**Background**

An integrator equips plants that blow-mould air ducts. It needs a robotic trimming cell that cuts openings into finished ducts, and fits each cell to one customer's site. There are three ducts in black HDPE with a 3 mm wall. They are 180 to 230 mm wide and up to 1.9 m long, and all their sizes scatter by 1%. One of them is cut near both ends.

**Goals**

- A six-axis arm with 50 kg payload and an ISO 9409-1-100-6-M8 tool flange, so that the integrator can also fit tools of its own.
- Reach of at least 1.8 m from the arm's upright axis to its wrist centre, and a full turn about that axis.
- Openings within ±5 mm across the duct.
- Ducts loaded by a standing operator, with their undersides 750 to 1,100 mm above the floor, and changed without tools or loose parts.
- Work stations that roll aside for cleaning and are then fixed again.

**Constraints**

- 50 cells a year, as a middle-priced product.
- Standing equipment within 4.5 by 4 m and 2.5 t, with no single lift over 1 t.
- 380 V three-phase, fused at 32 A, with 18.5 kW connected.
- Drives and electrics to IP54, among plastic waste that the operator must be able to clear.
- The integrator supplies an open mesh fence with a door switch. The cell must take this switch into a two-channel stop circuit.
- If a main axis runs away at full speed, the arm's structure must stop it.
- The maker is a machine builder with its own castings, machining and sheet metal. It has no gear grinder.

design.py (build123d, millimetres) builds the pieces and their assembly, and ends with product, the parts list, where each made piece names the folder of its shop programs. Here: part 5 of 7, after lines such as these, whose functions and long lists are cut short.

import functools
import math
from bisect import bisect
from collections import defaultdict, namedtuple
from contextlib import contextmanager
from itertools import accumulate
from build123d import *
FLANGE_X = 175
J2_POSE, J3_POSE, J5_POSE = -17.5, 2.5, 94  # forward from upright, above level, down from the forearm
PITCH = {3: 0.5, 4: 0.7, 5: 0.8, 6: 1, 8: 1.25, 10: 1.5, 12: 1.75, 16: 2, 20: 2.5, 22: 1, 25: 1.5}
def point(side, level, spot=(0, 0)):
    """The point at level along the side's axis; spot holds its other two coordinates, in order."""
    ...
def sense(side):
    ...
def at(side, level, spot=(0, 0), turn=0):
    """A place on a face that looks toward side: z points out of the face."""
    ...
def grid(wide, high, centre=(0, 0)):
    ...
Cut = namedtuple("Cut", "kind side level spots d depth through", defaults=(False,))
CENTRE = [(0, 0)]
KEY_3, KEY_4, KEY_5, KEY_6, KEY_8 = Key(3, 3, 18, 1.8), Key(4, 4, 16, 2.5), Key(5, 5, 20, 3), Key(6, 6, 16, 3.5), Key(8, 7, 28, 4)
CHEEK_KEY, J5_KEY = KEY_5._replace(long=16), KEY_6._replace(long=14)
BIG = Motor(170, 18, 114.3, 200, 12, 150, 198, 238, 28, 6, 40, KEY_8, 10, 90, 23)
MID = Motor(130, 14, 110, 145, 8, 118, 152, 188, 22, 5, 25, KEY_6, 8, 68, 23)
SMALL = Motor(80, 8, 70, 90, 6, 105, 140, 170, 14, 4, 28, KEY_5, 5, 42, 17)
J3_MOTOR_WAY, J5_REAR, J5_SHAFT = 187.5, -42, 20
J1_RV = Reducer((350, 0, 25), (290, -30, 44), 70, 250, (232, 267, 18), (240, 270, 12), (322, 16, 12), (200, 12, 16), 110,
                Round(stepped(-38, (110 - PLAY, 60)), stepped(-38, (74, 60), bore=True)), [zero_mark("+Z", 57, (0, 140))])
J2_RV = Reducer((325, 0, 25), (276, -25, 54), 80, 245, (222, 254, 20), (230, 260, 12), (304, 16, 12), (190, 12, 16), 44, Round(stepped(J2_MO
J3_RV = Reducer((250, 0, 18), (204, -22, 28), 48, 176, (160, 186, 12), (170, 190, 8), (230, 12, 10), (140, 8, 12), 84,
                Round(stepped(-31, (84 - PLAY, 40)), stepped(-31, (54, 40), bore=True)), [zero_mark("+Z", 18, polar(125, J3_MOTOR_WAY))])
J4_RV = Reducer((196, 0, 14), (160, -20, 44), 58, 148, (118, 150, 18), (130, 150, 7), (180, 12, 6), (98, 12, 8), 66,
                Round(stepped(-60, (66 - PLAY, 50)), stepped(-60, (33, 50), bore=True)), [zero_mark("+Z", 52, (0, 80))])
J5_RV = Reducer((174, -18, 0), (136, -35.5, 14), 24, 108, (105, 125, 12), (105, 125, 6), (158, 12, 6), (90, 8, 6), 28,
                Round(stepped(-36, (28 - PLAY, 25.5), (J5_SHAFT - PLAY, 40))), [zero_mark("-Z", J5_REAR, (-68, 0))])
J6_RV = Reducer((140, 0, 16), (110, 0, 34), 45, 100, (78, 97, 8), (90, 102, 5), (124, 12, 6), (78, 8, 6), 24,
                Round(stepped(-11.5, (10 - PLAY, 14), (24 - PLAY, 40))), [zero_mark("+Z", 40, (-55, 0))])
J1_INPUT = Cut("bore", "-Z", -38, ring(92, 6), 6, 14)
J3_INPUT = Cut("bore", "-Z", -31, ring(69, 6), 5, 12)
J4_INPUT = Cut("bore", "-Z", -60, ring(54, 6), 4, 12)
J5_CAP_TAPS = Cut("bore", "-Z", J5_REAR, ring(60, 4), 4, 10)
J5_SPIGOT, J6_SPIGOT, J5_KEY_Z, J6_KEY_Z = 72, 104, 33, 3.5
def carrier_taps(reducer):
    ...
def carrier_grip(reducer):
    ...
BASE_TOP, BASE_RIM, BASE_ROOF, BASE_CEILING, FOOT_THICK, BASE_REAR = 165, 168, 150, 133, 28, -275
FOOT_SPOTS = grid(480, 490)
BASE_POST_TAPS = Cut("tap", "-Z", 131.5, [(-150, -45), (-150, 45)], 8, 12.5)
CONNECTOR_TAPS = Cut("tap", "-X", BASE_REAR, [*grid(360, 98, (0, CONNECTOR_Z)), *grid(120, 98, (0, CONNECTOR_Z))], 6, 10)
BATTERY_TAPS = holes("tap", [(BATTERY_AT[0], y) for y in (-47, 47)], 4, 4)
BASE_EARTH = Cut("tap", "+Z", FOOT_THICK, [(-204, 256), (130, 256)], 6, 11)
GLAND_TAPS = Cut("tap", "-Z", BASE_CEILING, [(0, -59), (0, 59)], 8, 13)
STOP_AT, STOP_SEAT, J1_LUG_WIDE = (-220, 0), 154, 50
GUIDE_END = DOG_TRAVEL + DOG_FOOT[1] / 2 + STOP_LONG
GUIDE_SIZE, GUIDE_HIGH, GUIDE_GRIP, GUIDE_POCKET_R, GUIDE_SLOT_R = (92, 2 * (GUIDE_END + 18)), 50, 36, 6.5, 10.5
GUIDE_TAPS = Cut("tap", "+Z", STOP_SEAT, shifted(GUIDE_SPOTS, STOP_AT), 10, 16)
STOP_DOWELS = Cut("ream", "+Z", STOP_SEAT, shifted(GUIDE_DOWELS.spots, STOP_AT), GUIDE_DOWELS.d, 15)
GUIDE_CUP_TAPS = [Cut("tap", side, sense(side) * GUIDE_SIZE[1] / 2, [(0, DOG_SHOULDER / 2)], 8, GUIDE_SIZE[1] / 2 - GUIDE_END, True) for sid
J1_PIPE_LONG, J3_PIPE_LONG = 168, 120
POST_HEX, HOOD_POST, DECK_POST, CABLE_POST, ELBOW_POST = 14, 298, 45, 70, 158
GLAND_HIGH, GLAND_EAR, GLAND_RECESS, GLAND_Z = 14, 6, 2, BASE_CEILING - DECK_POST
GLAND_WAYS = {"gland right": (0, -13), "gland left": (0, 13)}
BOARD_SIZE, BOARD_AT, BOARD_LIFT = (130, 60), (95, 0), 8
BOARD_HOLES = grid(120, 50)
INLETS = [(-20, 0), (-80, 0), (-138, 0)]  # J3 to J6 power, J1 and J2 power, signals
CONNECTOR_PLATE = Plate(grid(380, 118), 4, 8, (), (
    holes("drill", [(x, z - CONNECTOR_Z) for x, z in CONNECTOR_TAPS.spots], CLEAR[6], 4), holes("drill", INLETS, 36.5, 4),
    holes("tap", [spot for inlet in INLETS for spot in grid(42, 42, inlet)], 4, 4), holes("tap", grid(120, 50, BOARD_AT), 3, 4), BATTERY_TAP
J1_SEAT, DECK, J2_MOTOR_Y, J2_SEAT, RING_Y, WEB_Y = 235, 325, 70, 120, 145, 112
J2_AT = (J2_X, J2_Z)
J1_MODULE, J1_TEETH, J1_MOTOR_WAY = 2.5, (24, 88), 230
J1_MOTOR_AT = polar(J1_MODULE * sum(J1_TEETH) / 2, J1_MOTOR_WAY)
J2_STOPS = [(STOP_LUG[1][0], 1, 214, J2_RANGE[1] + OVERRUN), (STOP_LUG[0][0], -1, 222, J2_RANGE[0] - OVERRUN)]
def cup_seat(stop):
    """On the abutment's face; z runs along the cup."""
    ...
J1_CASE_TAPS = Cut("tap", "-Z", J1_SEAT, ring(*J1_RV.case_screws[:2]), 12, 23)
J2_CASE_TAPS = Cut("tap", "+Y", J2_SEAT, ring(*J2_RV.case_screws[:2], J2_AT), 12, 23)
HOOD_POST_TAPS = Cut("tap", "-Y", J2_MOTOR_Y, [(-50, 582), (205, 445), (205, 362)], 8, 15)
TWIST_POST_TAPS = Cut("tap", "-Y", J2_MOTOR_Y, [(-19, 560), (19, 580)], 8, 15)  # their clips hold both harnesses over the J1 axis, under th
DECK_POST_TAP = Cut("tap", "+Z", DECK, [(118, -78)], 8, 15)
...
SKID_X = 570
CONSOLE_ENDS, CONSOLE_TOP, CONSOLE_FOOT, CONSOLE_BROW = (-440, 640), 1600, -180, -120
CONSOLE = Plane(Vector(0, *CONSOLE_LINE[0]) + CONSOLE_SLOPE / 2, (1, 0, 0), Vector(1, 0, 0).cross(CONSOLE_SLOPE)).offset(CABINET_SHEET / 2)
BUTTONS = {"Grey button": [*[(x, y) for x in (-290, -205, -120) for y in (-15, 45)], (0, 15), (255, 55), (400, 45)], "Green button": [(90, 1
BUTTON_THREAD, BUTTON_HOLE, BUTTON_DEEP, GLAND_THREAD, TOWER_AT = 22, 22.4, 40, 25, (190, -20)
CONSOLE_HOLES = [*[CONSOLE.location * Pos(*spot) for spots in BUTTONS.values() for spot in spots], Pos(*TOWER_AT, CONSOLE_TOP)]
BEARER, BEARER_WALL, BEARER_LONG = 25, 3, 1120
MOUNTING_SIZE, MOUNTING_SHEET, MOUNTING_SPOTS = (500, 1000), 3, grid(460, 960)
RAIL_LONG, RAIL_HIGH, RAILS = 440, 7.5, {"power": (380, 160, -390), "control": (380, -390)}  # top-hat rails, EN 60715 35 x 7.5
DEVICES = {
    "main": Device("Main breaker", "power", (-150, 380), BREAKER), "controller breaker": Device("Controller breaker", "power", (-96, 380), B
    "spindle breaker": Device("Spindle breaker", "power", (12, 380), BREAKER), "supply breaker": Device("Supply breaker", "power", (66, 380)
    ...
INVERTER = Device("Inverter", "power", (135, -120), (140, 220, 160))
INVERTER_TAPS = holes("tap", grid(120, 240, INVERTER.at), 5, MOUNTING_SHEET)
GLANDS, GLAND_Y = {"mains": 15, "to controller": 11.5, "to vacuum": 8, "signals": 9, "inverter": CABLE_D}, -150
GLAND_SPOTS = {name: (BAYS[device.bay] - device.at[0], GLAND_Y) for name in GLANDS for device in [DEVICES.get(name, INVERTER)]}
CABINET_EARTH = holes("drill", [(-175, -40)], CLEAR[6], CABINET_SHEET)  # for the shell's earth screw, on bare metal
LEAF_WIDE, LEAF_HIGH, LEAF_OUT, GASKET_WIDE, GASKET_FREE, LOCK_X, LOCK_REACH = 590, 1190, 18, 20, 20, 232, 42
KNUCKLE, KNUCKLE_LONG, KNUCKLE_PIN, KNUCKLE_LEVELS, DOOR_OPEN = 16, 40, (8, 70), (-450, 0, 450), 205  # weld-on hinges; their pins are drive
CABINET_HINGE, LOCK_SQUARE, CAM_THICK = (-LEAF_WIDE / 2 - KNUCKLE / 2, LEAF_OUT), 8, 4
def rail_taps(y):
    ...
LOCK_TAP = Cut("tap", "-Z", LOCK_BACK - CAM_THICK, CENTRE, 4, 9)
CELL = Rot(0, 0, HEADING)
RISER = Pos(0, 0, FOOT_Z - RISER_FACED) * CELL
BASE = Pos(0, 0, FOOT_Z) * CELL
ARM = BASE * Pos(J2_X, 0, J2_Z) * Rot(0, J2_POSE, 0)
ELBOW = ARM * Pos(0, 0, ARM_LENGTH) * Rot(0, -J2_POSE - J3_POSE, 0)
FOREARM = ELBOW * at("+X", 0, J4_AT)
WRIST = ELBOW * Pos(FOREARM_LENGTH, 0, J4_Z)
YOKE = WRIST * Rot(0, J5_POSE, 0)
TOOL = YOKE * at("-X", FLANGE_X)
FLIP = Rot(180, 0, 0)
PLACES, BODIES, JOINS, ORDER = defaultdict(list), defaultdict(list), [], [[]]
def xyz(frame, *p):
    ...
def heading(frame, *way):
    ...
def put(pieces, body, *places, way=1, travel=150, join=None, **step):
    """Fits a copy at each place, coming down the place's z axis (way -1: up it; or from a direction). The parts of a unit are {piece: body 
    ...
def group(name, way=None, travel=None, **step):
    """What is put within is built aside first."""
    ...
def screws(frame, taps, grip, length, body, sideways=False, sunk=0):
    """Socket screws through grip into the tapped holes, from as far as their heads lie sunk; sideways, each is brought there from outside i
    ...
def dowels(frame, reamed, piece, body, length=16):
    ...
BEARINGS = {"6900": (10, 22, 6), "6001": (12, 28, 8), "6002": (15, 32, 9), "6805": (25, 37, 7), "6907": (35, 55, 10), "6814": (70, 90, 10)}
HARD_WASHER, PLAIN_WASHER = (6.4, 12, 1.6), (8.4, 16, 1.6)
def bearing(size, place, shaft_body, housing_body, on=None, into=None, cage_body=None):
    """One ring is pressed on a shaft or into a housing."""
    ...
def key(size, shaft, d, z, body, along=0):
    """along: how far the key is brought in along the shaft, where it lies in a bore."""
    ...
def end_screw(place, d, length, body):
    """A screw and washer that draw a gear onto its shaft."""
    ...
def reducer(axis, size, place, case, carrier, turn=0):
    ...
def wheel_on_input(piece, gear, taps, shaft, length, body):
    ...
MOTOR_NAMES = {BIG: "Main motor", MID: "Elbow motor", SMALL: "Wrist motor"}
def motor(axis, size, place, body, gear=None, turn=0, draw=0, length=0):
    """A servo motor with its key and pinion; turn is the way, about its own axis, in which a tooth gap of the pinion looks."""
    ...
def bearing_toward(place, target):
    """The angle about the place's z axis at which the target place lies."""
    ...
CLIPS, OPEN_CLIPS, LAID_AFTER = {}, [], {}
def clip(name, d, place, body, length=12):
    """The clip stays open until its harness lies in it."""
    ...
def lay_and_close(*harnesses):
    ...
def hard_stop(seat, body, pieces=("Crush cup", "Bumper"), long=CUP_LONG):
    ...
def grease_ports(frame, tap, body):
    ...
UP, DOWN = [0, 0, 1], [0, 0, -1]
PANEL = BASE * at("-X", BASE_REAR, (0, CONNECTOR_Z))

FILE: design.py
BOARD = PANEL * Pos(*BOARD_AT, -BOARD_LIFT) * FLIP


def fit_riser():
    floor = put("Floor plate", "cell", CELL)
    ends = put("Riser end", "cell", *[CELL * at("+X", x - RISER_SHEET / 2, (0, FLOOR_THICK)) for x in (-160, 160)], way=UP, join=(floor, "weld"))
    sides = put("Riser side", "cell", *[CELL * at("-Y", y, (0, FLOOR_THICK)) for y in (RISER_WIDE / 2, RISER_SHEET - RISER_WIDE / 2)], way=UP, travel=400, join=(floor, *ends, "weld"))
    put("Riser top", "cell", RISER, join=(*ends, *sides, "weld"))

def fit_swivel():
    j1 = BASE * at("-Z", J1_SEAT)
    motor_place = BASE * at("-Z", DECK, J1_MOTOR_AT, J1_MOTOR_WAY + 90)
    turn = bearing_toward(j1, motor_place)
    turret = put("Turret", "turret", BASE)
    with group("J1 reducer", DOWN, 150):
        reducer("J1", J1_RV, j1, "turret", "cell", turn)
        wheel_on_input("J1 centre gear", J1_WHEEL, J1_INPUT, j1 * Rot(0, 0, turn), 25, "J1 input")
    screws(BASE, J1_CASE_TAPS, 25, 45, "turret")
    with group("base", DOWN, 250):
        base, stop = put("Base", "cell", BASE), BASE * Pos(*STOP_AT, STOP_SEAT)
        pipe = put("J1 pipe", "cell", BASE * Pos(0, 0, BASE_TOP - 8), join=(base, "press"))
        dowels(BASE, STOP_DOWELS, base, "cell", 35)
        put("Stop dog", "J1 dog", stop)
        with group("dog guide", UP, 120):
            put("Dog guide", "cell", stop)
            for tap in GUIDE_CUP_TAPS:
                hard_stop(stop * at(tap.side, sense(tap.side) * GUIDE_END, tap.spots[0]) * FLIP, "cell")
        screws(BASE, GUIDE_TAPS, GUIDE_GRIP, 50, "cell")
        put("J1 sleeve", "cell", BASE * Pos(0, 0, BASE_CEILING), way=-1)
        put("Deck post", "cell", *[BASE * at("-Z", BASE_CEILING, spot) for spot in GLAND_TAPS.spots], travel=20)
        gland = put("Base gland", "cell", BASE * at("-Z", GLAND_Z))
        screws(BASE, GLAND_TAPS._replace(level=GLAND_Z, d=6), GLAND_EAR, 16, "cell")
        CLIPS.update({name: {"by": gland, "at": xyz(BASE, *spot, GLAND_Z - (GLAND_HIGH + GLAND_RECESS) / 2), "along": UP} for name, spot in GLAND_WAYS.items()})
        for name, spot in zip(("base right", "base left"), BASE_POST_TAPS.spots):
            stud = BASE * at("-Z", BASE_POST_TAPS.level, spot, math.copysign(90, spot[1]))
            put("Cable post", "cell", stud, travel=20)
            clip(name, 20, stud * Pos(0, 0, CABLE_POST), "cell")
    screws(j1, carrier_taps(J1_RV), 32, 55, "cell")
    put("Seal 70x90x10", "turret", BASE * at("-Z", DECK - 2), way=-1, join=(turret, "press"))
    put("J1 bell mouth", "cell", BASE * Pos(0, 0, BASE_TOP - 8 + J1_PIPE_LONG), travel=30, join=(pipe, "snap"))
    for name, piece, long, spot, way in zip(("twist left", "twist right"), ("Deck post", "Cable post"), (DECK_POST, CABLE_POST), TWIST_POST_TAPS.spots, (180, 0)):
        stud = BASE * at("-Y", J2_MOTOR_Y, spot, way)
        put(piece, "turret", stud * Rot(0, 0, 30), travel=20)
        clip(name, 20, stud * Pos(0, 0, long), "turret")
    motor("J1", BIG, motor_place, "turret", J1_PINION, bearing_toward(motor_place, j1), 25, 30)
    grease_ports(BASE, J1_PORTS, "turret")
    put("Loop bar", "turret", BASE, way=heading(BASE, 0, 1, 0))
    screws(BASE, LOOP_BAR_TAPS, LOOP_BAR.thick, 16, "turret")
    clip("loop", 20, BASE * at("+Z", LOOP_CLIP_TAP.level, LOOP_CLIP_TAP.spots[0], 180), "turret", 8)
    deck_post = BASE * at("+Z", DECK, DECK_POST_TAP.spots[0], 50)
    put("Deck post", "turret", deck_post, travel=20)
    clip("deck", 20, deck_post * Pos(0, 0, DECK_POST), "turret")


def fit_shoulder():
    j2 = BASE * at("+Y", J2_SEAT, J2_AT)
    with group("J2 reducer", heading(j2), 150):
        reducer("J2", J2_RV, j2, "turret", "lower arm", 90)
    screws(BASE, J2_CASE_TAPS, 25, 45, "turret")
    motor("J2", BIG, BASE * at("+Y", J2_MOTOR_Y, J2_AT, -90), "turret", length=30)
    for stop in J2_STOPS:
        hard_stop(BASE * cup_seat(stop).location, "turret")
    with group("lower arm", heading(j2), 150):
        arm = put("Lower arm", "lower arm", ARM)
        pipe = put("J3 pipe", "lower arm", ARM * at("-Y", J3_FACE + 8, J3_AT), join=(arm, "press"))
        put("J3 bell mouth", "lower arm", ARM * at("+Y", J3_FACE + 8, J3_AT), join=(pipe, "snap"))
        for cut, levels in zip(ARM_TOOLING, ARM_PLUG_LEVELS):
            put("Hole plug", "lower arm", *[ARM * at(cut.side, level, spot) for level, spot in zip(levels, cut.spots)], travel=20, join=(arm, "press"))
    screws(ARM * at("+Y", J2_SEAT), carrier_taps(J2_RV), HUB_PLATE, 50, "lower arm")
    PLACES["J2 reducer carrier"] = [ARM * at("+Y", J2_SEAT)]
    stud = ARM * at("+Y", ARM_POST_TAP.level, ARM_POST_TAP.spots[0])
    put("Deck post", "lower arm", stud)
    clip("hollow", 20, stud * Pos(0, 0, DECK_POST), "lower arm")
    clip("arm", 20, ARM * at("+Y", ARM_PAD, ARM_CLIP_TAP.spots[0]), "lower arm")


def fit_elbow():
    j3 = ELBOW * at("+Y", J3_SEAT, turn=J3_MOTOR_WAY)
    with group("elbow", heading(ELBOW, 0, -1, 0), 200):
        housing = put("Elbow housing", "elbow", ELBOW)
        with group("J3 reducer", heading(j3), 120):
            reducer("J3", J3_RV, j3, "elbow", "lower arm")
            wheel_on_input("J3 centre gear", J3_WHEEL, J3_INPUT, j3, 16, "J3 input")
        screws(ELBOW, J3_CASE_TAPS, 18, 35, "elbow")
        put("Back plate", "elbow", ELBOW * at("-Y", J3_SEAT + BACK_PLATE.thick), way=-1)
        screws(ELBOW, BACK_PLATE_TAPS, BACK_PLATE.thick, 12, "elbow")
    PLACES["J3 reducer carrier"] = [ARM * at("+Y", J3_SEAT, J3_AT)]
    screws(ARM * at("+Y", J3_SEAT, J3_AT), carrier_taps(J3_RV), TOP_PLATE, 35, "lower arm")
    put("Seal 50x72x8", "elbow", ELBOW * at("+Y", J3_SEAL_SEAT.level + J3_SEAL_SEAT.depth - 8), way=-1, travel=40, join=(housing, "press"))
    put("J3 bell mouth", "lower arm", ARM * at("-Y", J3_FACE + 8 - J3_PIPE_LONG, J3_AT), join=("J3 pipe-1", "snap"))
    motor_place = ELBOW * at("+Y", J3_MOTOR_Y, J3_MOTOR_AT, 180)
    motor("J3", MID, motor_place, "elbow", J3_PINION, bearing_toward(motor_place, j3), 20, 25)
    for ports in (J3_PORTS, GEAR_CASE_PORTS):
        grease_ports(ELBOW, ports, "elbow")


TUBE_ENDS = [FOREARM * Rot(0, 0, WRIST_DRIVES["J5"][0]) * place for place in (Pos(0, 0, TUBE_REAR), Pos(0, 0, TUBE_FRONT) * FLIP)]
J6_SHAFT = FOREARM * Pos(0, 0, SHAFT_REAR)


def fit_drive_shafts():
    """The shaft goes through the front half of the tube and takes its keyed end."""
    rear, front = TUBE_ENDS
    middle, nose = rear * Pos(0, 0, TUBE_END + TUBE_LENGTH), J6_SHAFT * Pos(0, 0, SHAFT_END_LONG + SHAFT_LENGTH)
    pin = lambda place, hole, *pieces: put("Spring pin 4x16", "J6 shaft", place * at(hole.side, hole.level, hole.spots[0], 90), travel=20, join=(*pieces, "press"))
    steady = put("Steady bush", "J5 tube", middle)
    put("Needle bearing HK1214", "J5 tube", middle * Pos(0, 0, STEADY_SEAT), join=(steady, "press"))
    tube = put("Drive tube", "J5 tube", middle * Pos(0, 0, STEADY_LONG), join=(steady, "press"))
    with group("front end", heading(FOREARM), 60):
        end = put("Tube front end", "J5 tube", front, join=(tube, "press"))
        put("Needle bearing HK1214", "J5 tube", front * Pos(0, 0, FRONT_SEAT), join=(end, "press"))
    with group("centre shaft", heading(FOREARM), 1000):
        shaft = put("Centre shaft", "J6 shaft", J6_SHAFT * Pos(0, 0, SHAFT_END_LONG))
        pin(nose, SLEEVE_PIN_HOLE, shaft, put("Spline sleeve", "J6 shaft", nose, travel=30, join=(shaft, "press")))
    pin(J6_SHAFT, END_PIN_HOLE, shaft, put("Shaft end", "J6 shaft", J6_SHAFT, way=-1, travel=30, join=(shaft, "press")))
    with group("rear tube", heading(FOREARM, 0, 0, -1), 520):
        end = put("Tube rear end", "J5 tube", rear)
        put("Thrust bush", "J5 tube", rear, way=-1, join=(end, "press"))
        put("Drive tube", "J5 tube", rear * Pos(0, 0, TUBE_END), join=(end, steady, "press"))


def fit_mitre_pinions():
    """The J6 pinion is built into the J5 pinion, and both go in through the J5 reducer's opening."""
    facing_back = lambda x: WRIST * at("-X", x)
    with group("mitre pinions", path=[heading(WRIST, 44, 0, 0), heading(WRIST, 0, -120, 0)]):
        outer = put("J5 mitre pinion", "J5 tube", WRIST * at("+X", 0, turn=WRIST_DRIVES["J5"][0]))
        bearing("6001", facing_back(PINION_BEARINGS[0] + BEARINGS["6001"][2]), "J6 shaft", "J5 tube", into=outer)
        put("Pinion spacer", "J5 tube", facing_back(PINION_BEARINGS[1]), way=-1)
        bearing("6001", facing_back(PINION_SHOULDER), "J6 shaft", "J5 tube", into=outer)
        put("Bore circlip 28", "J5 tube", WRIST * at("+X", PINION_SHOULDER), join=(outer, "snap"))
        put("Shim 12x18x1", "J6 shaft", WRIST * at("+X", PINION_SHOULDER))
        inner = put("J6 mitre pinion", "J6 shaft", WRIST * at("+X", 0))
        put("Circlip 12", "J6 shaft", facing_back(PINION_BEARINGS[0]), join=(inner, "snap"))
    for x in (-52, -62):  # pressed on against a fork that is held before the pinion; the neck clamps their outer rings
        bearing("6907", WRIST * at("+X", x), "J5 tube", "forearm", on=outer)
    put("Circlip 35", "J5 tube", WRIST * at("+X", -63.5), way=-1, join=(outer, "snap"))


def fit_forearm():
    ahead, behind = heading(FOREARM), heading(FOREARM, 0, 0, -1)
    j4, turn = FOREARM * Pos(0, 0, J4_SEAT), WRIST_DRIVES["J4"][0]
    with group("forearm", ahead, 150):
        reducer("J4", J4_RV, j4, "elbow", "forearm", turn)
        put("Forearm", "forearm", FOREARM)
        screws(FOREARM, FOREARM_TAPS, carrier_grip(J4_RV), 90, "forearm")
    screws(ELBOW, J4_CASE_TAPS, 14, 25, "elbow")
    bearing("6805", ELBOW * at("+X", CASE_FLOOR, WRIST_MOTOR_AT["J4"]), "J4 rotor", "elbow", into="Elbow housing-1")
    wheel_on_input("J4 wheel", J4_WHEEL, J4_INPUT, j4 * Rot(0, 0, turn), 16, "J4 input")
    bearing("6805", FOREARM * Pos(0, 0, WRIST_DRIVES["J4"][3]), "J5 tube", "J4 input", into="J4 wheel-1")
    with group("wrist", ahead, 900):  # it comes with both its shafts
        housing = put("Wrist housing", "forearm", WRIST)
        fit_mitre_pinions()
        put("Bearing spacer", "forearm", WRIST * at("+X", -134), way=-1)
        dowels(WRIST, WRIST_DOWELS, housing, "forearm", 20)
        put("Wrist neck", "forearm", FOREARM, way=-1)
        put("Hard washer M6", "forearm", *[WRIST * at("-X", WRIST_TAPS.level - 14, spot) for spot in WRIST_TAPS.spots])
        screws(WRIST, WRIST_TAPS, 14 + HARD_WASHER[2], 35, "forearm")
        with group("drive shafts", behind, 300):
            fit_drive_shafts()
        put("Plug M16", "forearm", WRIST * at("+X", NOSE_R - 0.6))
    screws(FOREARM, NECK_TAPS, 14, 25, "forearm", sideways=True)
    tube, shaft = TUBE_ENDS[0], J6_SHAFT
    key(KEY_4, tube, 24, TUBE_KEY_Z, "J5 tube", -80)
    put("J5 wheel", "J5 tube", tube * Pos(0, 0, 4), way=-1)
    put("Circlip 24", "J5 tube", tube * Pos(0, 0, 2.8), way=-1, join=("Tube rear end-1", "snap"))
    put("Shim 10x16x1", "J6 shaft", shaft * Pos(0, 0, SHAFT_SHOULDER - 1), way=-1)
    key(KEY_3, shaft, 10, SHAFT_KEY_Z, "J6 shaft", -60)
    put("J6 wheel", "J6 shaft", FOREARM * Pos(0, 0, WRIST_DRIVES["J6"][3]), way=-1)
    bearing("6900", FOREARM * Pos(0, 0, CASE_REAR - 8), "J6 shaft", "elbow", cage_body="J6 shaft by J5")  # slips on, and the end screw clamps it; the motor plate slips over it
    end_screw(FOREARM * Pos(0, 0, CASE_REAR - 8) * FLIP, 4, 10, "J6 shaft")
    dowels(ELBOW, MOTOR_PLATE_DOWELS, "Elbow housing-1", "elbow")
    put("Motor plate", "elbow", ELBOW, way=behind, travel=30)
    screws(ELBOW, MOTOR_PLATE_TAPS, PLATE_THICK, 30, "elbow")
    for axis, (way, teeth, wheel, _) in WRIST_DRIVES.items():
        place = ELBOW * at("+X", WRIST_MOTOR_X, WRIST_MOTOR_AT[axis])
        rolled = way * wheel / teeth if axis == "J6" else 0  # the J6 wheel has its tooth on +y
        motor(axis, SMALL, place, "elbow", WRIST_PINIONS[axis], way + 180 + rolled, {"J4": 70, "J5": 35, "J6": 20}[axis], 16)


def fit_wrist():
    left = heading(YOKE, 0, 1, 0)
    yoke = put("Yoke", "yoke", YOKE, way=heading(YOKE, 1, 0, 0), travel=200)
    j5, half = WRIST * at("+Y", J5_SEAT), 180 / J5_MITRE_GEAR.teeth
    with group("J5 reducer", heading(YOKE, 0, -1, 0), 100):
        reducer("J5", J5_RV, j5, "yoke", "forearm", half)
        put("Shim 20x28x0.5", "J5 input", WRIST * at("-Y", J5_MITRE_GEAR.back[0][1]), way=-1, travel=30)
        key(J5_KEY, j5 * Rot(0, 0, half), J5_SHAFT, J5_KEY_Z, "J5 input")
        put("J5 mitre gear", "J5 input", WRIST * at("+Y", 0) * Rot(0, 0, half))
        end_screw(WRIST * at("+Y", mitre_cone(J5_MITRE_GEAR)[2][1]), 6, 12, "J5 input")
    PLACES["J5 reducer case"] = [YOKE * at("+Y", J5_SEAT)]
    screws(YOKE, J5_CASE_TAPS, 18, 30, "yoke")
    screws(WRIST, J5_CARRIER_TAPS, carrier_grip(J5_RV), 70, "forearm")
    cap = WRIST * at("-Y", J5_SEAT + J5_REAR)
    put("J5 cap", "forearm", cap)
    screws(j5, J5_CAP_TAPS, 12, 20, "forearm")
    put("Plug M16", "forearm", cap * Pos(0, 0, 16))
    # The cross shaft has a gap toward the centre shaft; each further gear is rolled on from it.
    cross = 180 / J6_MITRE.teeth + J5_POSE
    for x, body, piece, frame in ((0, "J6 cross shaft", "Trunnion", WRIST), (LAY_X, "J6 lay shaft", "Lay sleeve", YOKE)):
        seat, shaft, holder = frame * at("+Y", 0, (x, 0)), YOKE * at("-Y", 0, (x, 0), cross), "yoke" if x else "forearm"
        with group(body, left, 100):
            cartridge = put(piece, holder, seat, join=(yoke, "press") if x else None)
            if not x:
                bearing("6814", seat * Pos(0, 0, 45), "forearm", "yoke", on=cartridge)
            for y in (39, 30):
                bearing("6002", seat * Pos(0, 0, y), body, holder, into=cartridge, cage_body=None if x else "J6 cross shaft by J5")
            stem = put("Mitre shaft", body, shaft)
            key(CHEEK_KEY, shaft, 15, MITRE_KEY_Z, body, -40)
            put("Cheek gear", body, shaft * FLIP)
            put("Circlip 15", body, seat * Pos(0, 0, 68.5), join=(stem, "snap"))
        if not x:
            screws(WRIST, TRUNNION_TAPS, 9, 16, "forearm")
    dowels(YOKE, CHEEK_DOWELS, yoke, "yoke")
    with group("cheek cover", left, 60):
        idler = YOKE * at("+Y", 0, (IDLER_X, 0), -cross)
        pin = put("Idler pin", "yoke", idler, way=-1, join=(put("Cheek cover", "yoke", YOKE), "press"))
        end_screw(idler * Pos(0, 0, CHEEK_FACE + CHEEK_COVER_THICK), 6, 12, "yoke")
        put("Thrust washer", "yoke", idler * Pos(0, 0, IDLER_HUB[1] + 0.1), way=-1)
        with group("idler", heading(YOKE, 0, -1, 0), 60):
            put("Needle bearing HK1210", "J6 idler", idler * Pos(0, 0, IDLER_HUB[0]), join=(put("Idler", "J6 idler", idler), "press"))
        put("Thrust washer", "yoke", idler * Pos(0, 0, IDLER_HUB[0] - 0.1) * FLIP)
        put("Circlip 12", "yoke", idler * Pos(0, 0, IDLER_PIN.grooves[0][2]) * FLIP, join=(pin, "snap"))
    screws(YOKE, CHEEK_TAPS, CHEEK_COVER_THICK, 16, "yoke")
    for ports in (CHEEK_PORTS, LAY_PORTS):
        grease_ports(YOKE, ports, "yoke")
    j6, turn = YOKE * at("+X", J6_SEAT), cross + 180 / J6_MITRE.teeth
    with group("J6 reducer", heading(j6), 80):
        reducer("J6", J6_RV, j6, "yoke", "tool", turn)
        put("Shim 10x16x1", "J6 input", YOKE * at("+X", LAY_X - J6_MITRE.back[0][1]), way=-1, travel=40)
        key(KEY_3, j6 * Rot(0, 0, turn), 10, J6_KEY_Z, "J6 input", -40)
        mitre = YOKE * at("+X", LAY_X) * Rot(0, 0, turn) * FLIP
        put("J6 mitre gear", "J6 input", mitre)
        end_screw(mitre * Pos(0, 0, mitre_cone(J6_MITRE)[2][1]), 4, 10, "J6 input")
    screws(YOKE, J6_CASE_TAPS, 16, 25, "yoke")
    put("Tool flange", "tool", YOKE * at("+X", FLANGE_X))
    screws(j6, carrier_taps(J6_RV), 7, 16, "tool")


def fit_electrics():
    put("Elbow post", "elbow", ELBOW * at("-Y", J3_SEAT, ELBOW_POST_SPOT), travel=260)
    put("Nut M8", "elbow", ELBOW * at("+Y", J3_SEAT + BACK_PLATE.thick, ELBOW_POST_SPOT), travel=15)
    clip("elbow", 20, ELBOW * at("-Y", J3_SEAT - ELBOW_POST, ELBOW_POST_SPOT, -90), "elbow")
    with group("connector plate", heading(PANEL), 120):
        put("Connector plate", "cell", PANEL)
        put("Inlet", "cell", *[PANEL * Pos(*spot, 4) for spot in INLETS])
        screws(PANEL, CONNECTOR_PLATE.cuts[2], 4, 8, "cell")
        put("Battery box", "cell", PANEL)
        screws(PANEL, BATTERY_TAPS, 4, 8, "cell")
        put("Board standoff", "cell", *[BOARD * Pos(*spot, -BOARD_LIFT) for spot in BOARD_HOLES])
        put("Junction board", "cell", BOARD)
        screws(BOARD, Cut("tap", "+Z", 0, BOARD_HOLES, 3, 0), 1.6, 6, "cell")
    screws(BASE, CONNECTOR_TAPS, 4, 12, "cell")
    lay_and_close("Swivel", "Arm")  # the base is still open from below


def fit_elbow_stops():
    """They go on last, since one cup lies over the nut of the elbow's post."""
    block = ELBOW * at("+Y", BLOCK_SEAT, turn=BLOCK_WAY + 90)
    dowels(ELBOW, BLOCK_DOWELS, "Elbow housing-1", "elbow", 35)
    with group("J3 stops", heading(block), 120):
        put("J3 stop block", "elbow", block)
        for seat in J3_CUP_SEATS:
            hard_stop(block * seat.location, "elbow", ("J3 crush cup", "J3 bumper"), J3_CUP_LONG)
    screws(ELBOW, BLOCK_TAPS, BACK_PLATE.thick + BLOCK_GRIP, 35, "elbow")


def fit_arm():
    """The arm is built and wired on a stand, slung by four eyebolts in its foot, and lowered on the riser's pins."""
    for piece, spot in zip(("Round foot pin", "Flattened foot pin"), RISER_PINS.spots):
        put(piece, "cell", RISER * Pos(*spot, RISER_FACED), travel=25, join=("Riser top-1", "press"))
    with group("arm", UP, 200):
        for fit in (fit_swivel, fit_shoulder, fit_elbow, fit_forearm, fit_wrist, fit_electrics, fit_elbow_stops):
            fit()
    screws(BASE, Cut("tap", "+Z", 0, FOOT_SPOTS, 20, 0), FOOT_THICK, 55, "cell", sideways=True, sunk=20)


def fit_covers():
    right = heading(BASE, 0, -1, 0)
    put("Hood post", "turret", *[BASE * at("-Y", J2_MOTOR_Y, spot) for spot in HOOD_POST_TAPS.spots], travel=320)
    with group("hood", UP, 330):
        put("Hood roof", "turret", BASE, join=(put("Hood wall", "turret", BASE), "weld"))
    screws(BASE, HOOD_POST_TAPS._replace(level=J2_MOTOR_Y - HOOD_POST, d=6), HOOD_SHEET, 12, "turret")
    grease_ports(BASE, J2_PORTS, "turret")
    screws(BASE, KNOCK_OUT_TAPS, 0, 12, "turret")
    screws(FOREARM, FOREARM_TOP_TAP, 0, 8, "forearm")
    cover = ARM * at("+Y", ARM_PAD, (0, 385))
    with group("arm cover", heading(cover), 150):
        put("Edge trim", "lower arm", cover, way=heading(cover, 0, 1, 0), join=(put("Arm cover", "lower arm", cover), "glue"))
    screws(ARM, ARM_COVER_TAPS, 2, 10, "lower arm")
    put("Arm cap", "lower arm", ARM * at("+Y", ARM_CAP, J3_AT))
    screws(ARM, ARM_CAP_TAPS, 2, 10, "lower arm")
    put("Elbow box", "elbow", ELBOW, way=right, travel=300)
    screws(ELBOW, BOX_TAPS, BACK_PLATE.thick, 12, "elbow")
    screws(ELBOW, BOX_SPARE_TAP, 0, 10, "elbow")
    put("Plug M16", "elbow", ELBOW * at(BOX_ENTRY.side, BOX_ENTRY.level, BOX_ENTRY.spots[0]), travel=12)
    put("Elbow lid", "elbow", ELBOW, way=right)
    screws(ELBOW, LID_TAPS, LID_THICK, 16, "elbow")


STRAPS = {"root": (275, 124, 235), "wrist": (712, 116.2, 95)}  # where on the forearm, its diameter there, the eye's way

def fit_tool():
    put("Centring ring", "tool", TOOL, way=-1)
    put("Dowel 8x14", "tool", TOOL * Pos(*TOOL_DOWEL[0], -7), way=-1, join=("Tool flange-1", "press"))
    put("Adapter plate", "tool", TOOL, way=-1)
    screws(YOKE * at("+X", FLANGE_X), TOOL_TAPS, 8, 20, "tool")
    with group("spindle unit", heading(TOOL, 0, 0, -1), 40):
        housing, *_ = put({"Spindle housing": "tool", "Spindle stator": ("tool", Pos(0, 0, -300)), "Spindle terminal box": "tool", "Spindle fan cover": "tool", "Spindle nose": "tool", "Spindle front bearing": ("tool", Pos(0, 0, -394)),
                           "Spindle rear bearing": ("tool", Pos(0, 0, -104)), "Spindle shaft": "spindle", "Collet": "spindle", "Collet nut": "spindle", "Cutter": "spindle"}, None, TOOL)
        dowels(TOOL, SPINDLE_DOWELS, housing, "tool")
        plate = put("Spindle plate", "tool", TOOL, way=heading(TOOL, -1, 0, 0))
        screws(TOOL, SPINDLE_TAPS, 16 - POCKET_DEEP, 20, "tool")
        for y in (-GUSSET_Y, GUSSET_Y):
            put("Gusset", "tool", TOOL * Pos(0, y, 0), way=heading(TOOL, 1, 0, 0))
            screws(TOOL * Pos(0, y, 0), GUSSET_BACK_TAPS, 16, 30, "tool")
        dowels(TOOL, PLATE_TOP_DOWELS, plate, "tool")
    screws(TOOL, PLATE_TOP_TAPS, 8, 25, "tool")  # J6 is turned to bring each of these out from under the yoke
    screws(TOOL, GUSSET_TOP_TAPS._replace(spots=ADAPTER_GUSSET_SPOTS), ADAPTER_THICK, 30, "tool", sideways=True)
    for name, (z, d, way) in STRAPS.items():
        place = FOREARM * Pos(0, 0, z) * Rot(0, 0, way)
        CLIPS[name] = {"by": put(f"Cable strap {name}", "forearm", place, join=("Forearm-1", "clamp"), in_place="opened"), "at": xyz(place, d / 2 + STRAP_EYE, 0, 0), "along": heading(place)}
    for name, spot, way in zip(("box front", "box rear"), BOX_CLIP_TAPS.spots, (-86, -36)):
        clip(name, CABLE_D, ELBOW * at("-Y", BOX_CLIP_TAPS.level, spot, way), "elbow")
    clip("yoke", CABLE_D, YOKE * at("+Y", CHEEK_CLIP_TAP.level, CHEEK_CLIP_TAP.spots[0], 96), "yoke", 10)
    stud = TOOL * at("+X", TOOL_POST_TAP.level, TOOL_POST_TAP.spots[0], 180)
    put("Deck post", "tool", stud, travel=20)
    clip("tool", CABLE_D, stud * Pos(0, 0, DECK_POST), "tool")
    clip("floor", CABLE_D, CELL * at("+Z", FLOOR_THICK, FLOOR_CLIP_TAP.spots[0]), "cell")


def table_side(k):
    """On the floor under corner k: x along the side, y into the table."""
    (x0, y0), (x1, y1) = TABLE_CORNERS[k], TABLE_CORNERS[(k + 1) % 6]
    return CELL * Pos(x0, y0) * Rot(0, 0, math.degrees(math.atan2(y1 - y0, x1 - x0)))


def upright(x, z):
    """Stands a tube on z, from x to x + TUBE."""
    return Pos(x + TUBE / 2, 0, z) * Rot(0, -90, 0)


def castor_and_foot(plate, flipped, foot=True):
    """plate: the foot plate's place, seen from above; flipped, its castor lies on the other hand."""
    castor = plate * Pos(CASTOR_AT[0], -CASTOR_AT[1] if flipped else CASTOR_AT[1], 0) * Rot(0, 0, 180)
    put({"Castor fork": "cell", "Castor wheel": "cell"}, None, castor, way=-1)
    screws(castor, Cut("tap", "-Z", 0, grid(*CASTOR_HOLES), 8, 0), 2.5, 12, "cell", True)
    if foot:
        with group(f"foot {len(PLACES['Levelling foot']) + 1}", DOWN, 60):
            put("Levelling foot", "cell", plate * Pos(0, 0, 10 - FRAME_Z))
            put("Nut M16", "cell", plate * Pos(0, 0, -14.8))


def foot_plate(plate, flipped, on):
    put("Foot plate", "cell", plate * Pos(0, 0, 10) * FLIP if flipped else plate, way=DOWN, join=(on, "weld"))


def anchor_bracket(place):
    """place: on the floor under the rail's outer face, with y into the frame."""
    pad = place * at("-Y", 0)
    put("Anchor bracket", "cell", place, way=heading(pad))
    put("Plain washer M8", "cell", *[pad * Pos(*spot, ANCHOR_PAD.thick + ANCHOR_SHEET) for spot in ANCHOR_TAPS.spots], travel=20)
    screws(pad, ANCHOR_TAPS, ANCHOR_SHEET + PLAIN_WASHER[2], 16, "cell")


DOORS = {}


def fit_table():
    pieces = ["Corner rail", "End rail", "Corner rail", "Long rail", "Far rail", "Long rail"]
    feet = [(CELL * Pos(x, y, FRAME_Z - 10) * Rot(0, 0, way), (x > 1000) == (way > 0), 3 if x > 1000 else 5) for x in (TABLE_NEAR + 85, TABLE_FAR - 85) for y, way in ((-600, 90), (830, -90))]
    anchors = {k: table_side(k) * Pos(x, 0, 0) for k, x in ((0, 200), (2, 450))}

    def frame(z):
        names = []
        for k, piece in enumerate(pieces):
            place = table_side(k) * Pos(0, 0, z) * (Pos(TABLE_SIDES[k], 0, 0) * Rot(0, 180, 0) if k == 5 else Pos())
            names.append(put(piece, "cell", place, way=UP, join=(*names[-1:], *names[:k == 5], "weld")))
        return names

    with group("table", UP, 150):
        low, posts = frame(FRAME_Z + TUBE / 2), {}
        for k in (1, 3, 5):
            posts[k] = put("Table post", "cell", *[table_side(k) * upright(f * (TABLE_SIDES[k] - TUBE), BAY_Z) for f in (0, 0.5, 1)], way=UP, join=(low[k], "weld"))
        high = frame(BAY_Z + BAY_HIGH + TUBE / 2)
        JOINS.extend([post, high[k], "weld"] for k in posts for post in posts[k])
        put("Cross rail", "cell", *[CELL * Pos(TABLE_NEAR + TUBE, y, BAY_Z + BAY_HIGH + TUBE / 2) for y in (-200, 430)], way=UP, join=(high[3], high[5], "weld"))
        for k, piece, starts, sunk in ((0, "Corner panel", [5.85], 4), (2, "Corner panel", [5.85], 4), (1, "End panel", [TUBE, 2 * TUBE + END_BAY], 5), (4, "Far panel", [TUBE], 5), (5, "Back panel", [TUBE, 2 * TUBE + LONG_BAY], 5)):
            put(piece, "cell", *[table_side(k) * at("-Y", sunk + PANEL_SHEET, (x, BAY_Z)) for x in starts], join=(low[k], high[k], "weld"))
        for plate, flipped, k in feet:
            foot_plate(plate, flipped, low[k])
        for k, place in anchors.items():
            put("Anchor pad", "cell", place * at("-Y", 0), join=(low[k], "weld"))
        put("Table top", "cell", CELL * Pos(0, 0, TABLE_Z - TOP_THICK), join=(*high, "weld"))
        middle = table_side(3) * Pos(TABLE_SIDES[3] / 2, 0, BAY_Z + BAY_HIGH / 2)
        out = heading(middle, 0, -1, 0)
        for name, hand, post in (("left door", Pos(), posts[3][0]), ("right door", Rot(0, 180, 0), posts[3][2])):
            door = middle * hand * Pos(-TUBE / 2 - DOOR_GAP - DOOR_WIDE, 0, 0)
            magnet = put("Door magnet", "cell", door * Pos(DOOR_WIDE + DOOR_GAP - 36, 0, 150), way=out, join=(posts[3][1], "glue"))
            with group(name, out, 150):
                leaf, pivot = put("Door", name, door), door * Pos(-DOOR_GAP / 2, -HINGE_RISE, 0)
                put("Door handle", name, door * at("-Y", 0, (DOOR_HANDLE_X, 0), 90))
                screws(door, DOOR.cuts[0]._replace(side="+Y", d=6), PANEL_SHEET, 12, name)
            for z in (-170, 170):
                fixed, moving = put({f"{name.capitalize()} pin leaf": "cell", f"{name.capitalize()} socket leaf": name}, None, pivot * hand * Pos(0, 0, z), way=out)
                JOINS.extend([[fixed, post, "weld"], [moving, leaf, "weld"]])
            DOORS[name] = pivot, leaf, magnet
        for plate, flipped, _ in feet:
            castor_and_foot(plate, flipped)
        fit_nests()
    for place in anchors.values():
        anchor_bracket(place)


def standing(place):
    """Stands a gate or fork, which is drawn lying flat, on its place."""
    return place * at("-Y", GATE_THICK / 2)


def screws_down(place, spots, d, grip, length, body="cell"):
    return screws(place, Cut("tap", "+Z", 0, spots, d, 0), grip, length, body)


def fit_nests():
    top, from_below = Pos(0, 0, TABLE_Z), lambda spots: Cut("tap", "-Z", 0, spots, 8, 0)
    put("Pillar", "cell", *[top * Pos(*spot) for spot in NEST_SPOTS])
    with group("near nest", UP, 100):
        put("Near nest", "cell", nest_place("near"))
        cheek = nest_place("near") * Pos(0, 0, PILLAR_HIGH + NEST_THICK)
        put("Nest cheek", "cell", cheek)
        screws(cheek, NEST_CHEEK_TAPS, NEST_THICK, 80, "cell")
    put("Screw M8x90", "cell", *[top * at("-Z", -TOP_THICK, spot) for spot in NEST_SPOTS], path=[[0, 0, -300], [250, 250, 0], [0, 0, -450]])
    for which in ("middle", "long"):
        put(f"{which.capitalize()} nest", "cell", nest_place(which), travel=250)
    screws(top, from_below(BLOCK_SPOTS), TOP_THICK, 30, "cell")
    put("Wide gate", "cell", standing(gate_place("middle")), way=UP)
    far = nest_place("far")
    put("Far pillar", "cell", *[far * Pos(*spot) for spot in FAR_PILLAR_SPOTS])
    screws(top, from_below(UPRIGHT_SPOTS), TOP_THICK, 25, "cell")
    with group("far nest", UP, 150):
        put("Far nest", "cell", far)
        put("End block", "cell", far * Pos(0, 0, FAR_PILLAR_HIGH), way=heading(far, -1, 0, 0))
        screws(far, END_BLOCK_TAPS, END_BLOCK_LONG, 100, "cell")
    screws(far, FAR_PILLAR_TAPS[1]._replace(spots=FAR_PILLAR_SPOTS), FAR_NEST_GRIP, 60, "cell", sunk=70)
    put("Setting pin", "cell", *[top * Pos(*spot) for spot in SETTING_PINS], join=("Table top-1", "press"))


def fit_pivots(name, place, half):
    """The blocks that a gate or cover swings on, each slid in with its dowel."""
    for side, spot in zip(("-X", "+X"), pivot_sides(half)):
        with group(f"{name} pivot {side}", heading(place, sense(side), 0, 0), 20):
            block = put("Pivot block", "cell", place * Pos(*spot))
            put("Dowel 12x40", "cell", place * Pos(*spot) * at(side, sense(side) * (PIVOT_WIDE / 2 - 40), (0, PIVOT_Z)), join=(block, "press"))
    screws_down(place, pivot_spots(half), 6, PIVOT_HIGH, 45)


def fit_toggle(name):
    put({"Toggle clamp base": "cell", "Toggle clamp lever": f"{name} clamp"}, None, TOGGLE_PLACES[name], way=heading(TOGGLE_PLACES[name], 0, -1, 0))
    screws_down(TOGGLE_PLACES[name], TOGGLE_SPOTS, 6, 3, 12)


def fit_stand():
    corners = grid(STAND_WIDE - TUBE, STAND_DEEP - TUBE, STAND_AT)
    feet = [(Pos(*spot, FRAME_Z - 10) * Rot(0, 0, 90 if k < 2 else -90), k % 2 == 0) for k, spot in enumerate(corners)]
    anchor = Pos(STAND_AT[0] + STAND_WIDE / 2, -990) * Rot(0, 0, 90)
    with group("stand", UP, 150):
        legs = put("Stand leg", "cell", *[Pos(x - TUBE / 2, y - TUBE / 2) * upright(0, FRAME_Z) for x, y in corners], way=UP)
        for z in (FRAME_Z + TUBE / 2, STAND_Z - TOP_THICK - TUBE / 2):
            for k, spot in enumerate(corners):
                place = Pos(*spot, z) * Rot(0, 0, 90 * k) * Pos(TUBE / 2, -TUBE / 2, 0)
                put("Stand side rail" if k % 2 else "Stand rail", "cell", place, join=(legs[k], legs[(k + 1) % 4], "weld"))
        for (plate, flipped), leg in zip(feet, legs):
            foot_plate(plate, flipped, leg)
        put("Anchor pad", "cell", anchor * at("-Y", 0), join=("Stand side rail-1", "weld"))
        put("Stand top", "cell", Pos(0, 0, STAND_Z - TOP_THICK), join=(*legs, "weld"))
        for k, (plate, flipped) in enumerate(feet):
            castor_and_foot(plate, flipped, k < 2)
    anchor_bracket(anchor)
    nest = Pos(*END_NEST_AT, STAND_Z)
    put("Locating pin", "cell", *[nest * Pos(*spot, END_NEST_THICK) for spot in END_NEST_PINS.spots], join=(put("End nest", "cell", nest), "press"))
    screws_down(nest, END_NEST_SPOTS, 8, END_NEST_THICK, 60)
    screws(nest, FORK_TAPS, 0, 12, "cell")
    put("Link bar", "cell", Pos())
    put("Screw M8x16", "cell", *[Pos(*cut.spots[0], cut.level) for cut in LINK_BAR.cuts])


BOLT_PIVOT = BOLT_PLACE * Pos(0, 0, PIVOT_BASE.thick + PIVOT_Z)
NUT_PLACE = BOLT_PLACE * Pos(0, 0, WIDE_HIGH + TONGUE.thick)
HOLD_DOWNS = defaultdict(dict)


def fit_cover(which):
    cover, place, body = COVERS[which], cover_place(which), f"{which} cover"
    hinge_place, crown, (taps, clamp_taps, *sunk) = place * hinge_seat(which), place * Pos(0, 0, CROWN), cover_holes(which)
    with group(body, UP, 120):
        put(body.capitalize(), body, place)
        put(cover.arm.name, body, *[hinge_place * at("+X", way * cover.span - ARM_THICK / 2, (0, PIVOT_Z)) for way in (-1, 1)], way=UP)
        screws_down(crown, taps.spots[:4], 6, ARM_FOOT_THICK, 25, body)
        if which in TONGUE_TIPS:
            put("Cover tongue", body, crown * Pos(TONGUE_TIPS[which], 0))
            screws_down(crown, taps.spots[4:], 6, TONGUE.thick, 20, body)
        for s in cover.handles:
            put("Bow handle", body, crown * Pos(s, 0))
        if which == "middle":
            put("Grip bar", body, crown * Pos(*GRIP_AT) * Rot(0, 0, 90))
        if sunk:
            put("Countersunk screw M6x20", body, *[place * at("-Z", COVER_GAP, spot) for spot in sunk[0].spots])
        for k, spot in enumerate(clamp_taps.spots, 1):
            tip = place * Pos(*spot, 5 - CAP_PRESS)
            with group(f"{body} screw {k}", UP, 30):
                screw = put("Clamp screw", body, tip)
                put("Nut M8", body, crown * Pos(*spot), way=-1, travel=40)
            put("Clamp cap", body, tip, way=-1, travel=20, join=(screw, "press"))
    fit_pivots(body, hinge_place, cover.span + ARM_THICK / 2)
    for k, seat in enumerate(hold_seats(which), 1):
        name = f"{which} clamp {k}"
        HOLD_DOWNS[body][name] = place * seat, put({"Hold-down clamp base": "cell", "Hold-down clamp lever": name}, None, place * seat, travel=80)
        screws_down(place * seat, HOLD_SPOTS, 6, 3, 16)


def fit_work():
    put("Near duct", "cell", Pos(), travel=300, join=("Near nest-1", "End nest-1", "rests"))
    put("Middle duct", "cell", Pos(), travel=200, join=("Middle nest-1", "Long nest-1", "rests"))
    put("Far duct", "cell", Pos(), travel=200, join=("Far nest-1", "rests"))
    for which in COVERS:
        fit_cover(which)
    front, fork, gate = [0, -1, 0], standing(FORK_PLACE), standing(gate_place("near"))
    with group("fork", front, 150):
        put("Dowel 8x50", "fork", *[fork * at("-Z", GATE_THICK, spot) for spot in FORK_FINGERS.spots], join=(put("Fork", "fork", fork), "press"))
        put("Fork peg", "fork", *[fork * at("-Z", 0, spot) for spot in FORK_PEG_TAPS.spots])
        screws(fork, FORK_PEG_TAPS, GATE_THICK, 30, "fork")
    fit_pivots("fork", FORK_PLACE, FORK_FOOT)
    fit_toggle("fork")
    with group("gate", front, 150):
        put("Gate cross bar", "gate", gate)
        for (x, z), taps in zip(GATE_LEG_SPOTS, CROSS_BAR_TAPS):
            put("Gate leg", "gate", gate * Pos(x, 0, z))
            screws(gate, taps, GATE_LEG, 40, "gate")
        put("Gate head bar", "gate", gate, way=UP)
        screws(gate, GATE_LEG_CUTS[-1]._replace(spots=GATE_LEG_SPOTS), HEAD_BAR, 45, "gate")
        put("Gate hook", "gate", gate)
        screws(gate, HOOK_TAPS, GATE_HOOK.thick, 16, "gate")
        put("Strike plate", "gate", gate * Pos(0, 0, GATE_THICK))
        screws(gate, STRIKE_TAPS, STRIKE_PLATE.thick, 16, "gate")
    fit_pivots("gate", gate_place("near"), NARROW_HALF)
    fit_toggle("gate")
    with group("swing bolt", front, 150):
        base = BOLT_PLACE * Pos(0, 0, PIVOT_BASE.thick)
        left, right = (base * Pos(*spot) for spot in pivot_sides(BOLT_EYE / 2))
        pin = put("Dowel 12x40", "cell", BOLT_PIVOT * at("+X", -20), join=(put("Pivot block", "cell", left), "press"))
        put("Swing bolt", "swing bolt", BOLT_PIVOT, way=[1, 0, 0])
        put("Pivot block", "cell", right, way=[1, 0, 0], join=(pin, "press"))
        put("Pivot base", "cell", BOLT_PLACE, way=-1)
        screws_down(base, pivot_spots(BOLT_EYE / 2), 6, PIVOT_HIGH, 45)
    screws_down(BOLT_PLACE, PIVOT_BASE_SPOTS, 8, PIVOT_BASE.thick, 45)
    put("Handle nut", "handle nut", NUT_PLACE, travel=60)


def fit_equipment():
    put("Cable tray", "cell", Pos())
    put({"Controller": "cell", "Controller stop button": ("cell", at("+X", 360, (-180, 880)))}, None, Pos(*CONTROLLER_AT))
    knobs = [at("-Y", -165, (x, 30)) for x in (-68, 68)]
    pendant, *_ = put({"Pendant": "cell", "Pendant screen": "cell", "Pendant grip": "cell", "Pendant knob": ("cell", knobs), "Pendant stop button": ("cell", at("+Y", 175, (10, 28))), "Enabling switch": "cell"}, None, CELL * Pos(*PENDANT_AT, TABLE_Z))
    JOINS.append([pendant, "Table top-1", "rests"])
    put(dict.fromkeys(["Vacuum trolley", "Vacuum drum", "Vacuum filter", "Vacuum head", "Vacuum hose", "Vacuum wand"], "cell"), None, Pos(*VACUUM_AT))


CABINET = Pos(*CABINET_AT)
FITTED, CABINET_DOORS = {}, {}


def mounting_place(bay):
    """On the face of the bay's mounting plate."""
    return CABINET * at("+Y", CABINET_SHEET + BEARER + MOUNTING_SHEET - CABINET_FACE, (BAYS[bay], CABINET_MIDDLE), 180)


def through_sheet(piece, place, thread):
    """A part that goes through a hole in the cabinet from outside, and its nut, which is brought in through the nearer door."""
    name, seat = put(piece, "cell", place, travel=60), place * Pos(0, 0, -CABINET_SHEET) * FLIP
    off_thread = xyz(seat, 0, 0, BUTTON_DEEP + 2)
    x, y, z = Vector(off_thread) - Vector(*CABINET_AT)
    door = min(BAYS.values(), key=lambda middle: abs(middle - x))
    put(f"Panel nut M{thread}", "cell", seat, path=[list(Vector(off_thread) - seat.position), [0, 60 - y, 0], [0, 0, CABINET_MIDDLE - z], [door - x, 0, 0], [0, CABINET_DEEP, 0]])
    return name


def fit_mounting_plate(bay):
    face = mounting_place(bay)
    back = face * Pos(0, 0, -MOUNTING_SHEET)
    with group(f"{bay} plate", heading(face), 600):
        put(f"{bay.capitalize()} plate", "cell", back)
        for y in RAILS[bay]:
            bar = put("Top-hat rail", "cell", face * Pos(0, y))
            for name, unit in DEVICES.items():
                if (unit.bay, unit.at[1]) == (bay, y):
                    FITTED[name] = put(unit.piece, "cell", face * Pos(*unit.at), way=heading(face, 1, 0, 0), travel=RAIL_LONG + 100, join=(bar, "clamp"))
            screws(back, rail_taps(y), 1, 8, "cell")
        if bay == INVERTER.bay:
            put("Busbar", "cell", face * Pos(0, DEVICES["main"].at[1]), way=UP, join=(FITTED["main"], "clamp"))
            FITTED["inverter"] = put("Inverter", "cell", face * Pos(*INVERTER.at))
            screws(back, INVERTER_TAPS, 3, 8, "cell")
    screws_down(back, MOUNTING_SPOTS, 6, MOUNTING_SHEET, 12)


def fit_cabinet():
    skids = put("Cabinet skid", "cell", *[CABINET * Rot(0, 0, way) * Pos(-SKID_X, 0) for way in (0, 180)])
    floor = put("Cabinet floor", "cell", CABINET * Pos(0, 0, CABINET_LOW), join=(*skids, "weld"))
    wall = put("Cabinet wall", "cell", CABINET, join=(floor, "weld"))
    put("Plate bearer", "cell", *[CABINET * at("+Y", CABINET_SHEET - CABINET_FACE, (0, CABINET_MIDDLE + y)) for x, y in MOUNTING_SPOTS if x > 0], travel=500, join=(wall, "weld"))
    frame = put("Cabinet frame", "cell", CABINET * at("+Y", CABINET_FACE - CABINET_SHEET, (0, CABINET_MIDDLE)), join=(floor, wall, "weld"))
    roof = put("Cabinet roof", "cell", CABINET * Pos(0, 0, CABINET_TOP - CABINET_SHEET), join=(wall, frame, "weld"))
    console = put("Console", "cell", CABINET, join=(roof, "weld"))
    put("Console end", "cell", *[CABINET * at("+X", x) for x in (CONSOLE_ENDS[0], CONSOLE_ENDS[1] - CABINET_SHEET)], way=UP, travel=220, join=(roof, console, "weld"))
    openings = {bay: CABINET * at("+Y", CABINET_FACE, (x, CABINET_MIDDLE), 0 if x < 0 else 180) for bay, x in BAYS.items()}
    knuckles = {bay: [Location(Plane(xyz(opening, CABINET_HINGE[0], y, CABINET_HINGE[1]), (-1, 0, 0), (0, 1, 0))) for y in KNUCKLE_LEVELS] for bay, opening in openings.items()}
    feet = {bay: put("Hinge foot", "cell", *places, join=(frame, "weld")) for bay, places in knuckles.items()}
    for piece, spot in (("Filter fan", FAN_AT), ("Outlet filter", VENT_AT)):
        FITTED[piece] = put(piece, "cell", CABINET * at("+X", CABINET_WIDE / 2, spot), travel=80, join=(wall, "clamp"))
    FITTED["buttons"] = [(through_sheet(piece, place, BUTTON_THREAD), place) for piece, spots in BUTTONS.items() for spot in spots for place in [CABINET * CONSOLE.location * Pos(*spot)]]
    FITTED["tower"] = through_sheet("Signal tower", CABINET * CONSOLE_HOLES[-1], BUTTON_THREAD)
    for name, d in GLANDS.items():
        place = CABINET * at("-Z", CABINET_LOW, GLAND_SPOTS[name])
        CLIPS[f"{name} gland"] = {"by": through_sheet(f"Cable gland {d}", place, GLAND_THREAD), "at": xyz(place, 0, 0, 8), "along": UP}
    for bay in BAYS:
        fit_mounting_plate(bay)
    earth_screw("cabinet", CABINET * at("+Z", CABINET_LOW + CABINET_SHEET, CABINET_EARTH.spots[0], -90), CABINET_SHEET)
    LAID_AFTER["Cabinet"] = ORDER[-1][-1]["put"][-1]
    for bay, opening in openings.items():
        name, knob = f"{bay} door", f"{bay} lock"
        lock, pivot = opening * Pos(LOCK_X, 0, LEAF_OUT), opening * Pos(CABINET_HINGE[0], 0, CABINET_HINGE[1])
        hooked = {"at": xyz(opening, BAY_OPENING[0] / 2, 0, -CABINET_SHEET), "axis": heading(opening, 0, 1, 0), "angle": 2.6}
        with group(name, turn=hooked, path=[heading(opening, -17, 0, 0), heading(opening, 0, 0, 150)]):
            leaf = put("Cabinet door", name, opening)
            put("Hinge socket", name, *knuckles[bay], join=(leaf, "weld"))
            put("Door gasket", name, opening * Pos(0, 0, LEAF_OUT - CABINET_SHEET - GASKET_FREE), way=-1, join=(leaf, "glue"))
            parts = put({"Lock barrel": name, "Lock knob": knob}, None, lock)
            put(f"Panel nut M{BUTTON_THREAD}", name, lock * Pos(0, 0, -CABINET_SHEET) * FLIP)
            cam = put("Lock cam", knob, lock, way=-1)
            put("Lock washer", knob, lock * at("-Z", LOCK_TAP.level))
            screws(lock, LOCK_TAP, 1, 8, knob)
        for place, foot in zip(knuckles[bay], feet[bay]):
            put("Hinge pin", "cell", place, way=UP, travel=KNUCKLE_PIN[1] + 2, join=(foot, "press"))
        CABINET_DOORS[bay] = pivot, lock, parts, cam


EARTHS, LUG_THICK = {}, 1


def earth_screw(name, place, sheet=0):
    """In thin sheet it takes a nut."""
    EARTHS[name] = {"on": put("Screw M6x10", "cell", place * Pos(0, 0, LUG_THICK), travel=12), "by": "ring M6", "at": xyz(place), "out": heading(place, 1, 0, 0), "row": heading(place)}
    if sheet:
        put("Nut M6", "cell", place * Pos(0, 0, -sheet) * FLIP, travel=12)


def fit_earths():
    """Each earth lead has a screw of its own at each end, on bare metal; the lead leaves along the place's x."""
    lay_and_close("Spindle")
    on = lambda frame, tap, *ways: [frame * at(tap.side, tap.level, spot, way) for spot, way in zip(tap.spots, ways)]
    places = dict(zip(("base", "base foot", "riser top", "floor at table", "floor at stand", "floor at tray", "tray", "table", "stand"), (
        *on(BASE, BASE_EARTH, 90, 90), *on(RISER, RISER_EARTH, 0), *on(CELL, FLOOR_EARTH, 0, -90, 90), *on(Pos(), TRAY_EARTH, 0),
        CELL * at("-Z", TABLE_Z - TOP_THICK, TABLE_EARTH.spots[0], 180), at("-Z", STAND_Z - TOP_THICK, STAND_EARTH.spots[0]))))
    for name, place in places.items():
        earth_screw(name, place, TRAY.thick * (name == "tray"))


def fit_all():
    for fit in (fit_riser, fit_arm, fit_covers, fit_tool, fit_table, fit_stand, fit_work, fit_cabinet, fit_equipment, fit_earths):
        fit()


def copies(piece, shape):
    return [place * shape for place in PLACES[piece]]


# ---------------------------------------------------------------- the list of pieces
YELLOW, PALE, DARK = "#f2c81e paint", "#c9cac6 paint", "#4a4543 paint"
GEAR_STEEL, STEEL, SHEET, ALUMINIUM, CAST_ALUMINIUM, ACETAL = "case-hardening steel 16MnCr5", "mild steel S235", "steel DC01", "aluminium 6061-T6", "aluminium A356", "acetal (POM)"


def made(material, finish, *names, **more):
    return {name: {"folder": name.lower().replace(" ", "_"), "material": material, "finish": finish, **more} for name in names}


def bought(what, material, finish, grams, *taps, studs=(), **more):
    return {"bought": what, "material": material, "finish": finish, "grams": grams, **threaded(*taps, studs=studs), **more}


def threaded(*taps, studs=(), slanted=()):
    threads = [{"male": False, "d": tap.d, "pitch": PITCH[tap.d], "from": list(point(tap.side, tap.level, spot)), "to": list(point(tap.side, tap.level - sense(tap.side) * tap.depth, spot))} for tap in taps for spot in tap.spots]
    threads += [{"male": False, "d": tap.d, "pitch": PITCH[tap.d], "from": xyz(seat.location), "to": xyz(seat.location, 0, 0, -tap.depth)} for seat, tap in slanted]
    threads += [{"male": True, "d": d, "pitch": PITCH[d], "from": [0, 0, z0], "to": [0, 0, z1]} for d, z0, z1 in studs]
    return {"threads": threads} if threads else {}


def motor_pieces(size, what, kg):
    name, draw = MOTOR_NAMES[size], Cut("tap", "+Z", size.reach, CENTRE, size.draw, 2.5 * size.draw)
    return {f"{name} stator": bought(what, "steel", "black paint", 550 * kg), f"{name} rotor": bought(what, "steel", "bright steel", 240 * kg, draw),
            f"{name} brake": bought(what, "steel", "black paint", 170 * kg), f"{name} encoder": bought(what, "PBT-GF30", "#c0281e plastic", 30 * kg),
            **{f"{name} {end} bearing": bought(what, "bearing steel", "ground steel", 5 * kg) for end in ("front", "rear")}}
